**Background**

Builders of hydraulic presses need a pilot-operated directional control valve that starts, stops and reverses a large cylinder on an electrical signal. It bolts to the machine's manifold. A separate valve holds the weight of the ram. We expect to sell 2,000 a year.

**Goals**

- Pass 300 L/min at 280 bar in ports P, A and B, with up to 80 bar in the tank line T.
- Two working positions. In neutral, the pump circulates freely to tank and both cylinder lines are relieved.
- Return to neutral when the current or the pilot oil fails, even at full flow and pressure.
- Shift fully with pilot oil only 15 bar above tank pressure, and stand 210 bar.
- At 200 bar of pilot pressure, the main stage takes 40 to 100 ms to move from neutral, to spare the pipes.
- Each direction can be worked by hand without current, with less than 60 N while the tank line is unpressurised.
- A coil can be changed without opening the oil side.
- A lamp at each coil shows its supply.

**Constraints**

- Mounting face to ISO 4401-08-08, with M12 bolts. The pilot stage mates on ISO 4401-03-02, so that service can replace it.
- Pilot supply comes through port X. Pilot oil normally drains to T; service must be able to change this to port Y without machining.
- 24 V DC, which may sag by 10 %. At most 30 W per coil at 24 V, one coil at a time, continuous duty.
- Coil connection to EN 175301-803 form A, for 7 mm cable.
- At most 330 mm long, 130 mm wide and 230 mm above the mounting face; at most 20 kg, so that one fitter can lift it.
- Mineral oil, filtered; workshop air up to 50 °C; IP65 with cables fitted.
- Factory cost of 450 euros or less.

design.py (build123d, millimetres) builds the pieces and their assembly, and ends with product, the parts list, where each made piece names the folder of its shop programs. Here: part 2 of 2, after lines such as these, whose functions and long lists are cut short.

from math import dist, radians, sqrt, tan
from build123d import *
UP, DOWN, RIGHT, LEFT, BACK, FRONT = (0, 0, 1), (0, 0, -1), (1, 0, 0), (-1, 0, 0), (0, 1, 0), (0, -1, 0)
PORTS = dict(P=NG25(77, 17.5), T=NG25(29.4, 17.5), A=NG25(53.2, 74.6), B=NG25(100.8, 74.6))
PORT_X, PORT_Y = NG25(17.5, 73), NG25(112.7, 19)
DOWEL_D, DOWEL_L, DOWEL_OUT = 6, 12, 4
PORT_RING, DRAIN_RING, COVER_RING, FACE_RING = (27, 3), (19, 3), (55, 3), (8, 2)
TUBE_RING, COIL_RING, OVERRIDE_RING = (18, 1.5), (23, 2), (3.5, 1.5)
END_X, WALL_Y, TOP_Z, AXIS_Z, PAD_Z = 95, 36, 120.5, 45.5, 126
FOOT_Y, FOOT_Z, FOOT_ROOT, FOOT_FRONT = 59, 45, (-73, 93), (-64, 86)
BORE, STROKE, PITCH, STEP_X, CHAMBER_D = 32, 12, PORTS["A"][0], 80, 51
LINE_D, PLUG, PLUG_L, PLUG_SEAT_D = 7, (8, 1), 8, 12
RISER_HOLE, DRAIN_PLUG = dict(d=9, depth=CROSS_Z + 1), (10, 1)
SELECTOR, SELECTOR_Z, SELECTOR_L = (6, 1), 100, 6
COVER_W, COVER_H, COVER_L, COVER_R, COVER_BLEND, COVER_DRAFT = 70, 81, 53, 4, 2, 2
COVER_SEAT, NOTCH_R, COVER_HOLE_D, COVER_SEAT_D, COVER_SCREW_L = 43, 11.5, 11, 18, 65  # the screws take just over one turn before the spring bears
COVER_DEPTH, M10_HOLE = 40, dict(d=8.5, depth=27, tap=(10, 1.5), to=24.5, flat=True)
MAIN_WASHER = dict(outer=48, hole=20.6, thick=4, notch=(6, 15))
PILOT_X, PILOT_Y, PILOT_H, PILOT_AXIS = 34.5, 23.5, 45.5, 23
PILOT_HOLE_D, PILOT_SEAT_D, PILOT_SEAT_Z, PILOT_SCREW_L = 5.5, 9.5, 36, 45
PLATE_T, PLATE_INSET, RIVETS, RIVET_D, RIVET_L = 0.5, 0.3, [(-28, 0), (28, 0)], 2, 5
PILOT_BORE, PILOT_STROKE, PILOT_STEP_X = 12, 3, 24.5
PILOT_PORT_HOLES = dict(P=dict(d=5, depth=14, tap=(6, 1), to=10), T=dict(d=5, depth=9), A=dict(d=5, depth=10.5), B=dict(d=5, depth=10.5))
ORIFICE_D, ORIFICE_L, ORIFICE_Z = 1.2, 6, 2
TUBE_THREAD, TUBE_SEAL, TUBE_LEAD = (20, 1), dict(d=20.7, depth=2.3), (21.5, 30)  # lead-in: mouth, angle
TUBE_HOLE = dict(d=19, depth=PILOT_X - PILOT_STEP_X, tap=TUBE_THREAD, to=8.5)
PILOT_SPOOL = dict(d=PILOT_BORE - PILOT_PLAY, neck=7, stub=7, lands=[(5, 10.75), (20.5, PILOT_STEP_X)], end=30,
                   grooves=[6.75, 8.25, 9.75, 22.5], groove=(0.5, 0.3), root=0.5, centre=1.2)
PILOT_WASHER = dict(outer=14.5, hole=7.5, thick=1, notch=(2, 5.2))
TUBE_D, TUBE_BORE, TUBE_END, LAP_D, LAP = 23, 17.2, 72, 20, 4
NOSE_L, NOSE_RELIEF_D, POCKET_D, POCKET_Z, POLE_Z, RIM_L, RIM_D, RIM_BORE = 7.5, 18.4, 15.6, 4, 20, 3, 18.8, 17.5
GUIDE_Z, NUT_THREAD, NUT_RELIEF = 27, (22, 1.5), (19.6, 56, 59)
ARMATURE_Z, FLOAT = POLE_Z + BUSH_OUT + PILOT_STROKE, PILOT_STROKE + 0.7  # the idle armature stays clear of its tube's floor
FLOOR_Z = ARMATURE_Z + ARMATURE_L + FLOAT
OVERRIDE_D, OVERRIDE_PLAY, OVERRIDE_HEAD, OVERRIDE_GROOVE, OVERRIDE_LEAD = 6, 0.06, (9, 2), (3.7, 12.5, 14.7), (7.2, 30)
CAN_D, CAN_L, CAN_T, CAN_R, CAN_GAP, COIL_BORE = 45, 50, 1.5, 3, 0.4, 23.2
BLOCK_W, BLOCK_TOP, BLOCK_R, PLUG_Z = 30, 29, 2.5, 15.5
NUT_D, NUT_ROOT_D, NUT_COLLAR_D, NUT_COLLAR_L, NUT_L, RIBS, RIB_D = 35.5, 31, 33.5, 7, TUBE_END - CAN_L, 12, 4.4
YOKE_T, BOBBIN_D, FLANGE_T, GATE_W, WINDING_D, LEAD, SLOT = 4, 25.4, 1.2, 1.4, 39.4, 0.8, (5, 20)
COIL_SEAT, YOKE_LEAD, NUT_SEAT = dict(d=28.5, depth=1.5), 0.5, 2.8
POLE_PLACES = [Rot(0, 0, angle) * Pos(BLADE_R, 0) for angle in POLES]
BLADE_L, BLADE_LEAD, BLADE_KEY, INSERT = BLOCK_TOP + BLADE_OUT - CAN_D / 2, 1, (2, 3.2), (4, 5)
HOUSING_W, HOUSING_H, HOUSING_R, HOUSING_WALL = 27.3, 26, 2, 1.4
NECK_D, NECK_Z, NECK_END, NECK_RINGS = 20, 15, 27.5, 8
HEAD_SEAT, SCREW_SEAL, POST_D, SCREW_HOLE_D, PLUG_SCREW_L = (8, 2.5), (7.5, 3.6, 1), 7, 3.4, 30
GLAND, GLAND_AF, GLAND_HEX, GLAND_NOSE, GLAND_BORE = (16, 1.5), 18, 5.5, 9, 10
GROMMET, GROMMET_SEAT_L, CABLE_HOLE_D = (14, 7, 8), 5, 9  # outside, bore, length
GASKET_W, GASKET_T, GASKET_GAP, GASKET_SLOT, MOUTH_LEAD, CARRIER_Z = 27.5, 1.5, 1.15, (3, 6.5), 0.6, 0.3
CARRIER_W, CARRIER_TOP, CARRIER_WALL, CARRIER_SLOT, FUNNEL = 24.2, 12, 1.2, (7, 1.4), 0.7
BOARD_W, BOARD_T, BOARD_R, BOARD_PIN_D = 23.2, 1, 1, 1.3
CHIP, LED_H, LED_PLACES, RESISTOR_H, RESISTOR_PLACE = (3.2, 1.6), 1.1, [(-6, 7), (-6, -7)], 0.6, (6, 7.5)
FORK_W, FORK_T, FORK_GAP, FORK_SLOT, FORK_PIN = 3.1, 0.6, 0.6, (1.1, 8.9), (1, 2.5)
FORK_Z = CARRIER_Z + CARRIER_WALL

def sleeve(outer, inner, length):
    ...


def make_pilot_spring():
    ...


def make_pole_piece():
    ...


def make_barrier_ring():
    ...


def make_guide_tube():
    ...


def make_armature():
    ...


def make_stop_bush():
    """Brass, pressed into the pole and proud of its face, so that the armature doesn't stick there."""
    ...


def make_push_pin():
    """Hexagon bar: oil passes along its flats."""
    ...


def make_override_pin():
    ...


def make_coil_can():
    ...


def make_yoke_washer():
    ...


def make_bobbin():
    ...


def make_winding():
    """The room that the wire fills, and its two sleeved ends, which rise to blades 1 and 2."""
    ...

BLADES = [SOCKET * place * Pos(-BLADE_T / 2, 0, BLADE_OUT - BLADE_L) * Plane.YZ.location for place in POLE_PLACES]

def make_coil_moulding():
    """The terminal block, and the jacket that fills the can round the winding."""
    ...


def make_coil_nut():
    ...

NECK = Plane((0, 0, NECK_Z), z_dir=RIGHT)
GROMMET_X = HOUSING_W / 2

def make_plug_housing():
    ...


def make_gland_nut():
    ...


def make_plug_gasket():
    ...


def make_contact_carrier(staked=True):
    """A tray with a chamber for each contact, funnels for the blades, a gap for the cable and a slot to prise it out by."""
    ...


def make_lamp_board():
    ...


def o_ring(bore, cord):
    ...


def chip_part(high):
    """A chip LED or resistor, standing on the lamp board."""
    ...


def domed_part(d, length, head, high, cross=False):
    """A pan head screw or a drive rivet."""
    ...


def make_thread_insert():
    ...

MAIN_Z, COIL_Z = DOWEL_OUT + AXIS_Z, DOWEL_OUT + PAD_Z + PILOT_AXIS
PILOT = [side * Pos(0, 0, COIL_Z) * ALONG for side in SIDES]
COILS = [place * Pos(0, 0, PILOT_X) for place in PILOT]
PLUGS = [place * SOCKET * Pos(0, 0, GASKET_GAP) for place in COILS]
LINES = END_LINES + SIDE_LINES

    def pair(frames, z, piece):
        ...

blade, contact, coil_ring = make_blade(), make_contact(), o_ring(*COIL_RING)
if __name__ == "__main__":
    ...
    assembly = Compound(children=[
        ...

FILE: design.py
        *pair(PILOT, PILOT_STEP_X + PILOT_WASHER["thick"], make_pilot_spring()),  # Pilot spring
        *pair(PILOT, PILOT_SPOOL["end"], make_push_pin()),  # Push pin
        *pair(COILS, 0, make_pole_piece()),  # Pole piece
        *pair(COILS, POLE_Z, make_stop_bush()),  # Stop bush
        *pair(COILS, -0.6 * TUBE_SEAL["depth"], o_ring(*TUBE_RING)),  # Tube O-ring
        *pair(COILS, POLE_Z - LAP, make_barrier_ring()),  # Barrier ring
        *pair(COILS, GUIDE_Z, make_guide_tube()),  # Guide tube
        *pair(COILS, ARMATURE_Z, make_armature()),  # Armature
        *pair(COILS, FLOOR_Z, make_override_pin()),  # Override pin
        *pair(COILS, FLOOR_Z + sum(OVERRIDE_GROOVE[1:]) / 2, o_ring(*OVERRIDE_RING)),  # Override O-ring
        *pair(COILS, 0, make_coil_can()),  # Coil can
        *pair(COILS, 0, make_yoke_washer()),  # Yoke washer
        *pair(COILS, YOKE_T, make_bobbin()),  # Bobbin
        *pair(COILS, YOKE_T + FLANGE_T, make_winding()),  # Winding
        *[coil * place * blade for coil in COILS for place in BLADES],  # Blade
        *pair(PLUGS, -GASKET_GAP, make_thread_insert()),  # Thread insert
        *pair(COILS, 0, make_coil_moulding()),  # Coil moulding
        *pair(COILS, COIL_SEAT["depth"] / 2, coil_ring),  # Coil O-ring
        *pair(COILS, CAN_L + COIL_SEAT["depth"] / 2, coil_ring),  # Coil O-ring
        *pair(COILS, CAN_L, make_coil_nut()),  # Coil nut
        *pair(PLUGS, -GASKET_GAP, make_plug_gasket()),  # Plug gasket
        *pair(PLUGS, 0, make_contact_carrier()),  # Contact carrier
        *[plug * place * Pos(0, FORK_T / 2, FORK_Z) * Rot(90, 0, 0) * contact for plug in PLUGS for place in POLE_PLACES],  # Contact
        *pair(PLUGS, CARRIER_TOP, make_lamp_board()),  # Lamp board
        *[plug * Pos(*place, CARRIER_TOP + BOARD_T) * chip_part(LED_H) for plug in PLUGS for place in LED_PLACES],  # Lamp LED
        *[plug * Pos(*RESISTOR_PLACE, CARRIER_TOP + BOARD_T) * chip_part(RESISTOR_H) for plug in PLUGS],  # Lamp resistor
        *pair(PLUGS, 0, make_plug_housing()),  # Plug housing
        *pair([plug * NECK.location for plug in PLUGS], GROMMET_X, sleeve(*GROMMET)),  # Grommet
        *pair([plug * NECK.location for plug in PLUGS], GROMMET_X + GROMMET[2], make_gland_nut()),  # Gland nut
        *pair(PLUGS, HOUSING_H - HEAD_SEAT[1], sleeve(*SCREW_SEAL)),  # Screw seal
        *pair(PLUGS, HOUSING_H - HEAD_SEAT[1] + SCREW_SEAL[2], domed_part(3, PLUG_SCREW_L, 5.6, 2.4, cross=True)),  # Plug screw
    ])

    def made(name, material, finish, **more):
        return {name: {"folder": name.lower().replace(" ", "_"), "material": material, "finish": finish, **more}}

    def thread(size, male, start, way, length):
        return {"male": male, "d": size[0], "pitch": size[1], "from": tuple(start), "to": tuple(Vector(start) + Vector(way) * length)}

    def ring(name, size, compound="NBR"):
        return {name: {"bought": "ORING %gx%g" % size, "material": f"rubber {compound}", "finish": "black rubber"}}

    def plug(name, size, length=PLUG_L, kind=""):
        # seals on its 1:16 taper, with thread sealant; drawn straight
        return {name: {"bought": "DIN 906 taper plug M%gx%g" % size + kind, "material": "steel", "finish": "blackened steel",
                       "threads": [thread(size, True, (0, 0, 0), DOWN, length)]}}

    def copies(name, *numbers):
        return [f"{name}-{n}" for n in numbers]

    def put(names, way, travel, **more):
        return {"put": names if isinstance(names, list) else [names], "from": tuple(way), "travel": travel, **more}

    def slide(name, way, z, start, stop, **more):
        return {"name": name, "type": "slide", "on": "frame", "moves": name, "at": (0, 0, z), "axis": way, "range": [start, stop], **more}

    def flow(start, end, bar, joint, opened, shut, bore):
        return {"of": "mineral oil", "bar": bar, "in": start, "out": end, "open": {joint: opened}, "shut": {joint: shut}, "bore": bore}

    def three(name, n):
        return copies(name, 3 * n - 2, 3 * n - 1, 3 * n)

    def chips(n):
        return copies("Lamp LED", 2 * n - 1, 2 * n) + [f"Lamp resistor-{n}"]

    def core_tube(n, out, back):
        # "opened": the O-ring is stretched over the pin's end, as the tube's is over its thread
        return [{"group": f"override {n}", "steps": [{"put": [f"Override pin-{n}"]}, {"put": [f"Override O-ring-{n}"], "in_place": "opened"}]},
                {"group": f"pole {n}", "steps": [{"put": [f"Pole piece-{n}"]}, put(f"Stop bush-{n}", out, 10)]},
                {"group": f"tube {n}", "steps": [{"put": [f"Guide tube-{n}"]}, put(f"@override {n}", back, 50), put(f"Armature-{n}", back, 30),
                                                 put(f"Barrier ring-{n}", back, 25), put(f"@pole {n}", back, 15), put(f"Tube O-ring-{n}", back, 12)]}]

    def coil(n, out, back):
        *poles, earth = three("Blade", n)
        return [{"group": f"can {n}", "steps": [{"put": [f"Coil can-{n}"]}, put(earth, UP, 10)]},
                {"group": f"coil {n}", "steps": [
                    {"put": [f"Bobbin-{n}"]}, {"put": [f"Winding-{n}"], "in_place": "wound"}, put(f"@can {n}", out, 55), put(f"Yoke washer-{n}", back, 10),
                    put(poles + [f"Thread insert-{n}"], UP, 10), put(f"Coil moulding-{n}", UP, 50)]},
                put(f"Coil O-ring-{n}", out, 80), put(f"@coil {n}", out, 80), put(f"Coil O-ring-{n + 2}", out, 30), put(f"Coil nut-{n}", out, 30)]

    def cable_plug(n, out, back):
        # the gland stands open for the user's cable; 3 mm of the nut's thread are left to squeeze the grommet
        return [{"group": f"board {n}", "steps": [{"put": [f"Lamp board-{n}"]}, put(chips(n), UP, 10)]}, {"group": f"plug {n}", "steps": [
            {"put": [f"Contact carrier-{n}"]}, put(three("Contact", n), UP, 15), put(f"@board {n}", UP, 10), put(f"Plug housing-{n}", UP, 30),
            put(f"Grommet-{n}", out, 20), put(f"Gland nut-{n}", out, 15)]},
            put(f"Plug gasket-{n}", UP, 15), put(f"@plug {n}", UP, 15), put(f"Screw seal-{n}", UP, 10), put(f"Plug screw-{n}", UP, 35)]

    ENDS = [(1, "a", RIGHT, LEFT), (2, "b", LEFT, RIGHT)]  # copy, side, way out, way in
    IRON, GREY = "ductile iron", "#47484b paint"
    WORKING_BAR, PILOT_BAR, TANK_BAR = 320, 250, 100
    on_axis = lambda out, x, z: (out[0] * x, 0, z)
    mouth = lambda port: (*port, DOWEL_OUT + 4)
    chamber = lambda out: on_axis(out, END_X + COVER_DEPTH - STROKE / 2, MAIN_Z)
    product = {
        "name": "Pilot-operated directional control valve, size 25",
        "yearly": 2000,
        "pieces": {
            **made("Main body", IRON, GREY, threads=[thread(PLUG, False, start, way, PLUG_L + 2) for start, way, _ in LINES]
                   + [thread(DRAIN_PLUG, False, (*PORT_Y, 0), UP, PLUG_L + 6)]),
            **made("End cover", IRON, GREY),
            **made("Main spool", "case-hardening steel 16MnCr5", "steel"),
            **made("Main washer", "steel C45", "steel"),
            **made("Main spring", "spring steel", "steel"),
            **made("Pilot body", IRON, "#5a5756 paint", threads=[thread(TUBE_THREAD, False, on_axis(out, PILOT_X, PILOT_AXIS), back, TUBE_HOLE["to"]) for _, _, out, back in ENDS]),
            **made("Pilot spool", "case-hardening steel 16MnCr5", "steel"),
            **made("Pilot washer", "steel C45", "steel"),
            **made("Pilot spring", "spring steel", "steel"),
            **made("Nameplate", "aluminium 5052-H32", "aluminium"),
            **made("Push pin", "stainless steel 303", "stainless steel"),
            **made("Pole piece", "cold-heading steel C10C", "zinc steel", threads=[thread(TUBE_THREAD, True, (0, 0, -NOSE_L), UP, NOSE_L - TUBE_SEAL["depth"])]),
            **made("Barrier ring", "stainless steel 304", "stainless steel"),
            **made("Guide tube", "cold-heading steel C10C", "zinc steel", threads=[thread(NUT_THREAD, True, (0, 0, TUBE_END - GUIDE_Z), DOWN, TUBE_END - NUT_RELIEF[2])]),
            **made("Stop bush", "brass C360", "brass"),
            **made("Armature", "free-cutting steel 11SMnPb30", "nickel"),
            **made("Override pin", "brass C360", "brass"),
            **made("Coil can", "steel DC01", "chrome"),
            **made("Yoke washer", "free-cutting steel 11SMnPb30", "zinc steel"),
            **made("Bobbin", "PPS-GF40", "black plastic"),
            **made("Winding", "copper winding", "copper"),
            **made("Blade", "brass C260", "tin"),
            **made("Coil moulding", "BMC", "black plastic"),
            **made("Coil nut", "PA6-GF30", "black plastic", threads=[thread(NUT_THREAD, False, (0, 0, NUT_COLLAR_L), UP, NUT_L - NUT_COLLAR_L)]),
            **made("Plug gasket", "rubber NBR", "black rubber"),
            **made("Contact carrier", "PA6-GF30 V0", "black plastic", set=True),
            **made("Contact", "phosphor bronze", "tin", flexible=True),
            **made("Lamp board", "FR4", "black"),
            **made("Plug housing", "PC", "clear", threads=[thread(GLAND, False, (NECK_END, 0, NECK_Z), LEFT, NECK_END - GROMMET_X - GROMMET_SEAT_L)]),
            **made("Gland nut", "PA6-GF30", "#303236 plastic", threads=[thread(GLAND, True, (0, 0, 0), UP, GLAND_NOSE)]),
            "Cover screw": {"bought": f"ISO4762 M10x{COVER_SCREW_L}", "finish": "blackened steel"},  # class 12.9, 60 N m
            "Pilot screw": {"bought": f"ISO4762 M5x{PILOT_SCREW_L}", "finish": "blackened steel"},  # class 12.9, 9 N m
            "Plug screw": {"bought": f"ISO7045 M3x{PLUG_SCREW_L}", "finish": "zinc steel"},  # 0.25 N m gives 400 N, of which the lip takes about 100
            "Locating pin": {"bought": f"ISO2338 {DOWEL_D}x{DOWEL_L}"},
            "Screw seal": {"bought": "bonded seal M3, %gx%gx%g" % SCREW_SEAL, "material": "steel", "finish": "zinc steel"},
            "Thread insert": {"bought": f"INSERT M3x{INSERT[1]}"},
            "Drive rivet": {"bought": f"ISO 8746 grooved drive rivet {RIVET_D}x{RIVET_L}", "material": "steel", "finish": "nickel"},
            "Grommet": {"bought": "cable gland grommet %gx%gx%g" % GROMMET, "material": "rubber NBR", "finish": "black rubber"},
            # the chips are weighed as board material
            "Lamp LED": {"bought": "chip LED 1206, green", "material": "FR4", "finish": "#8fd694 plastic"},
            "Lamp resistor": {"bought": "chip resistor 1206, 4.7 kohm, 0.25 W", "material": "FR4", "finish": "black plastic"},
            **plug("Pilot orifice", PILOT_PORT_HOLES["P"]["tap"], ORIFICE_L, f" with orifice, bore {ORIFICE_D}"),  # wedged on its taper with 3 N m
            **plug("Line plug", PLUG), **plug("Drain selector plug", DRAIN_PLUG), **plug("Supply selector plug", SELECTOR, SELECTOR_L),
            **ring("Port O-ring", PORT_RING), **ring("Pilot port O-ring", DRAIN_RING), **ring("Cover O-ring", COVER_RING), **ring("Face O-ring", FACE_RING),
            **ring("Tube O-ring", TUBE_RING), **ring("Override O-ring", OVERRIDE_RING), **ring("Coil O-ring", COIL_RING, "FKM")},
        "bodies": {"frame": ["Main body-1"], "main spool": ["Main spool-1"], "pilot spool": ["Pilot spool-1"],
                   **{f"{name.lower()} {s}": [f"{name}-{n}"] for n, s, _, _ in ENDS for name in ("Main washer", "Pilot washer", "Push pin", "Armature")},
                   **{f"override {s}": [f"Override pin-{n}", f"Override O-ring-{n}"] for n, s, _, _ in ENDS}},
        "joins": [*[[pin, "Main body-1", "press"] for pin in copies("Locating pin", 1, 2)],
                  *[[seal, "Main body-1", "press"] for seal in copies("Port O-ring", 1, 2, 3, 4) + copies("Pilot port O-ring", 1, 2) + copies("Cover O-ring", 1, 2)],
                  *[[part, "Pilot body-1", "press"] for part in copies("Drive rivet", 1, 2) + copies("Face O-ring", 1, 2, 3, 4)],
                  *[join for n in (1, 2) for join in (
                      [f"Barrier ring-{n}", f"Pole piece-{n}", "weld"], [f"Barrier ring-{n}", f"Guide tube-{n}", "weld"],  # laser seams
                      [f"Stop bush-{n}", f"Pole piece-{n}", "press"], [f"Winding-{n}", f"Bobbin-{n}", "linked"],
                      [f"Yoke washer-{n}", f"Coil can-{n}", "crimp"],  # the can's rim is squeezed onto the washer; the dents are not drawn
                      *[[blade, to, "solder"] for blade, to in zip(three("Blade", n), (f"Winding-{n}", f"Winding-{n}", f"Coil can-{n}"))],  # soft solder, by iron
                      *[[f"Coil moulding-{n}", part, "overmould"] for part in three("Blade", n)
                        + [f"{name}-{n}" for name in ("Coil can", "Yoke washer", "Bobbin", "Winding", "Thread insert")]],
                      [f"Contact carrier-{n}", f"Lamp board-{n}", "stake"], [f"Contact carrier-{n}", f"Plug housing-{n}", "snap"],
                      *[[part, f"Lamp board-{n}", "solder"] for part in three("Contact", n) + chips(n)])]],
        "joints": [slide("main spool", RIGHT, MAIN_Z, -STROKE, STROKE, holds_by="load"),
                   slide("pilot spool", RIGHT, COIL_Z, -PILOT_STROKE, PILOT_STROKE, holds_by="load"),
                   *[joint for n, s, out, back in ENDS for joint in (
                       slide(f"main washer {s}", out, MAIN_Z, 0, STROKE), slide(f"pilot washer {s}", out, COIL_Z, 0, PILOT_STROKE),
                       slide(f"armature {s}", out, COIL_Z, 0, FLOAT, on="pilot spool", holds_by="load"),
                       slide(f"push pin {s}", out, COIL_Z, 0, FLOAT, on="pilot spool", holds_by="load", after={f"armature {s}": FLOAT}),
                       slide(f"override {s}", back, COIL_Z, 0, FLOAT + PILOT_STROKE, holds_by=[f"Override O-ring-{n}", f"Guide tube-{n}"],
                             after={"pilot spool": back[0] * PILOT_STROKE}))]],
        "stops": [stop for n, s, out, back in ENDS for stop in (
            {"joint": "main spool", "at": out[0] * STROKE, "between": ["Main spool-1", f"End cover-{n}"]},
            {"joint": "pilot spool", "at": back[0] * PILOT_STROKE, "between": [f"Armature-{n}", f"Stop bush-{n}"]},
            {"joint": f"armature {s}", "at": 0, "between": [f"Armature-{n}", f"Push pin-{n}"]},
            {"joint": f"armature {s}", "at": FLOAT, "between": [f"Armature-{n}", f"Guide tube-{n}"]},
            {"joint": f"push pin {s}", "at": 0, "between": [f"Push pin-{n}", "Pilot spool-1"]},
            {"joint": f"push pin {s}", "at": FLOAT, "between": [f"Push pin-{n}", f"Armature-{n}"]},
            {"joint": f"override {s}", "at": 0, "between": [f"Override pin-{n}", f"Guide tube-{n}"]},
            {"joint": f"override {s}", "at": FLOAT + PILOT_STROKE, "between": [f"Override pin-{n}", f"Armature-{n}"]})],
        "followers": [follower for n, s, out, back in ENDS for follower in (
            {"joint": f"main washer {s}", "between": [f"Main washer-{n}", "Main spool-1"], "toward": -1},
            {"joint": f"pilot washer {s}", "between": [f"Pilot washer-{n}", "Pilot spool-1"], "toward": -1})],
        "springs": [spring for n, s, out, back in ENDS for spring in (
            {"copy": f"Main spring-{n}", "from": [f"main washer {s}", on_axis(out, STEP_X + MAIN_WASHER["thick"], MAIN_Z)], "to": ["frame", on_axis(out, END_X + COVER_DEPTH, MAIN_Z)]},
            {"copy": f"Pilot spring-{n}", "from": [f"pilot washer {s}", on_axis(out, PILOT_STEP_X + PILOT_WASHER["thick"], COIL_Z)], "to": ["frame", on_axis(out, PILOT_X + POCKET_Z, COIL_Z)]})],
        "order": [
            {"put": ["Main body-1"]},
            *[put(f"Line plug-{k}", -Vector(way), 25) for k, (_, way, _) in enumerate(LINES, 1)],
            put("Supply selector plug-1", UP, 40), put(["Drain selector plug-1", *copies("Locating pin", 1, 2)], DOWN, 20),
            put(copies("Port O-ring", 1, 2, 3, 4) + copies("Pilot port O-ring", 1, 2), DOWN, 10),
            put("Main spool-1", RIGHT, 230),
            *[put(names, out, 70) for n, _, out, _ in ENDS for names in (
                f"Main washer-{n}", f"Main spring-{n}", f"Cover O-ring-{n}", f"End cover-{n}", copies("Cover screw", *range(4 * n - 3, 4 * n + 1)))],
            *[step for n, _, out, back in ENDS for step in core_tube(n, out, back)],
            {"group": "pilot", "steps": [
                {"put": ["Pilot body-1"]}, put("Pilot spool-1", RIGHT, 70),
                *[put(name, out, 35) for n, _, out, _ in ENDS for name in (f"Pilot washer-{n}", f"Pilot spring-{n}", f"Push pin-{n}", f"@tube {n}")],
                put("Pilot orifice-1", DOWN, 15), put("Nameplate-1", UP, 10), put(copies("Drive rivet", 1, 2), UP, 10), put(copies("Face O-ring", 1, 2, 3, 4), DOWN, 10)]},
            put("@pilot", UP, 20), put(copies("Pilot screw", 1, 2, 3, 4), UP, 60),
            *[step for n, _, out, back in ENDS for step in coil(n, out, back) + cable_plug(n, out, back)]],
        "show": [step for side in (1, -1) for step in (
            {"move": {"pilot spool": -side * PILOT_STROKE}, "light": True, "seconds": 0.6}, {"move": {"main spool": side * STROKE}, "seconds": 1},
            {"move": {"pilot spool": 0}, "light": False, "seconds": 0.6}, {"move": {"main spool": 0}, "seconds": 0.8})],
        "stands": False, "mounted": ["Main body-1"], "part_of": "hydraulic press",
        "spec": {
            "size": [2 * (END_X + COVER_L), 2 * FOOT_Y, None], "grams": 18000, "volts": 24, "watts": 27, "ip": 65,  # one coil at a time; IP65 with cables in the glands
            "mates": [["Main body-1", "NG25 valve"], ["Main body-1", "NG6 subplate"], ["Pilot body-1", "NG6 valve"],
                      # the gasket is the plug's face; the slots and contacts lie behind it
                      *[mate for n, _, out, _ in ENDS for mate in (
                          [f"Coil moulding-{n}", "coil A", on_axis(out, PILOT_X + PLUG_Z, COIL_Z + BLOCK_TOP), DOWN],
                          [f"Plug gasket-{n}", "coil plug A", on_axis(out, PILOT_X + PLUG_Z, COIL_Z + BLOCK_TOP), DOWN])]],
            "loads": [{"in": name, "bar": WORKING_BAR} for name in ("Main body-1", "Pilot body-1")]
                     + [{"in": name, "bar": PILOT_BAR} for name in copies("End cover", 1, 2)] + [{"in": name, "bar": TANK_BAR} for name in copies("Guide tube", 1, 2)],
            # the ways round the spools are rings and slots: "bore" is the round hole of about their least area
            "flows": [*[flow(mouth(PORTS[a]), mouth(PORTS[b]), WORKING_BAR, "main spool", side * STROKE, -side * STROKE, 20)
                        for a, b, side in (("P", "A", 1), ("B", "T", 1), ("P", "B", -1), ("A", "T", -1))],
                      flow(mouth(PORTS["P"]), mouth(PORTS["T"]), WORKING_BAR, "main spool", 0, STROKE, 20),
                      *[way for _, _, out, _ in ENDS for way in (
                          flow(mouth(PORT_X), chamber(out), PILOT_BAR, "pilot spool", out[0] * PILOT_STROKE, 0, ORIFICE_D),
                          flow(chamber(out), mouth(PORTS["T"]), TANK_BAR, "pilot spool", 0, out[0] * PILOT_STROKE, 4))]]},
    }
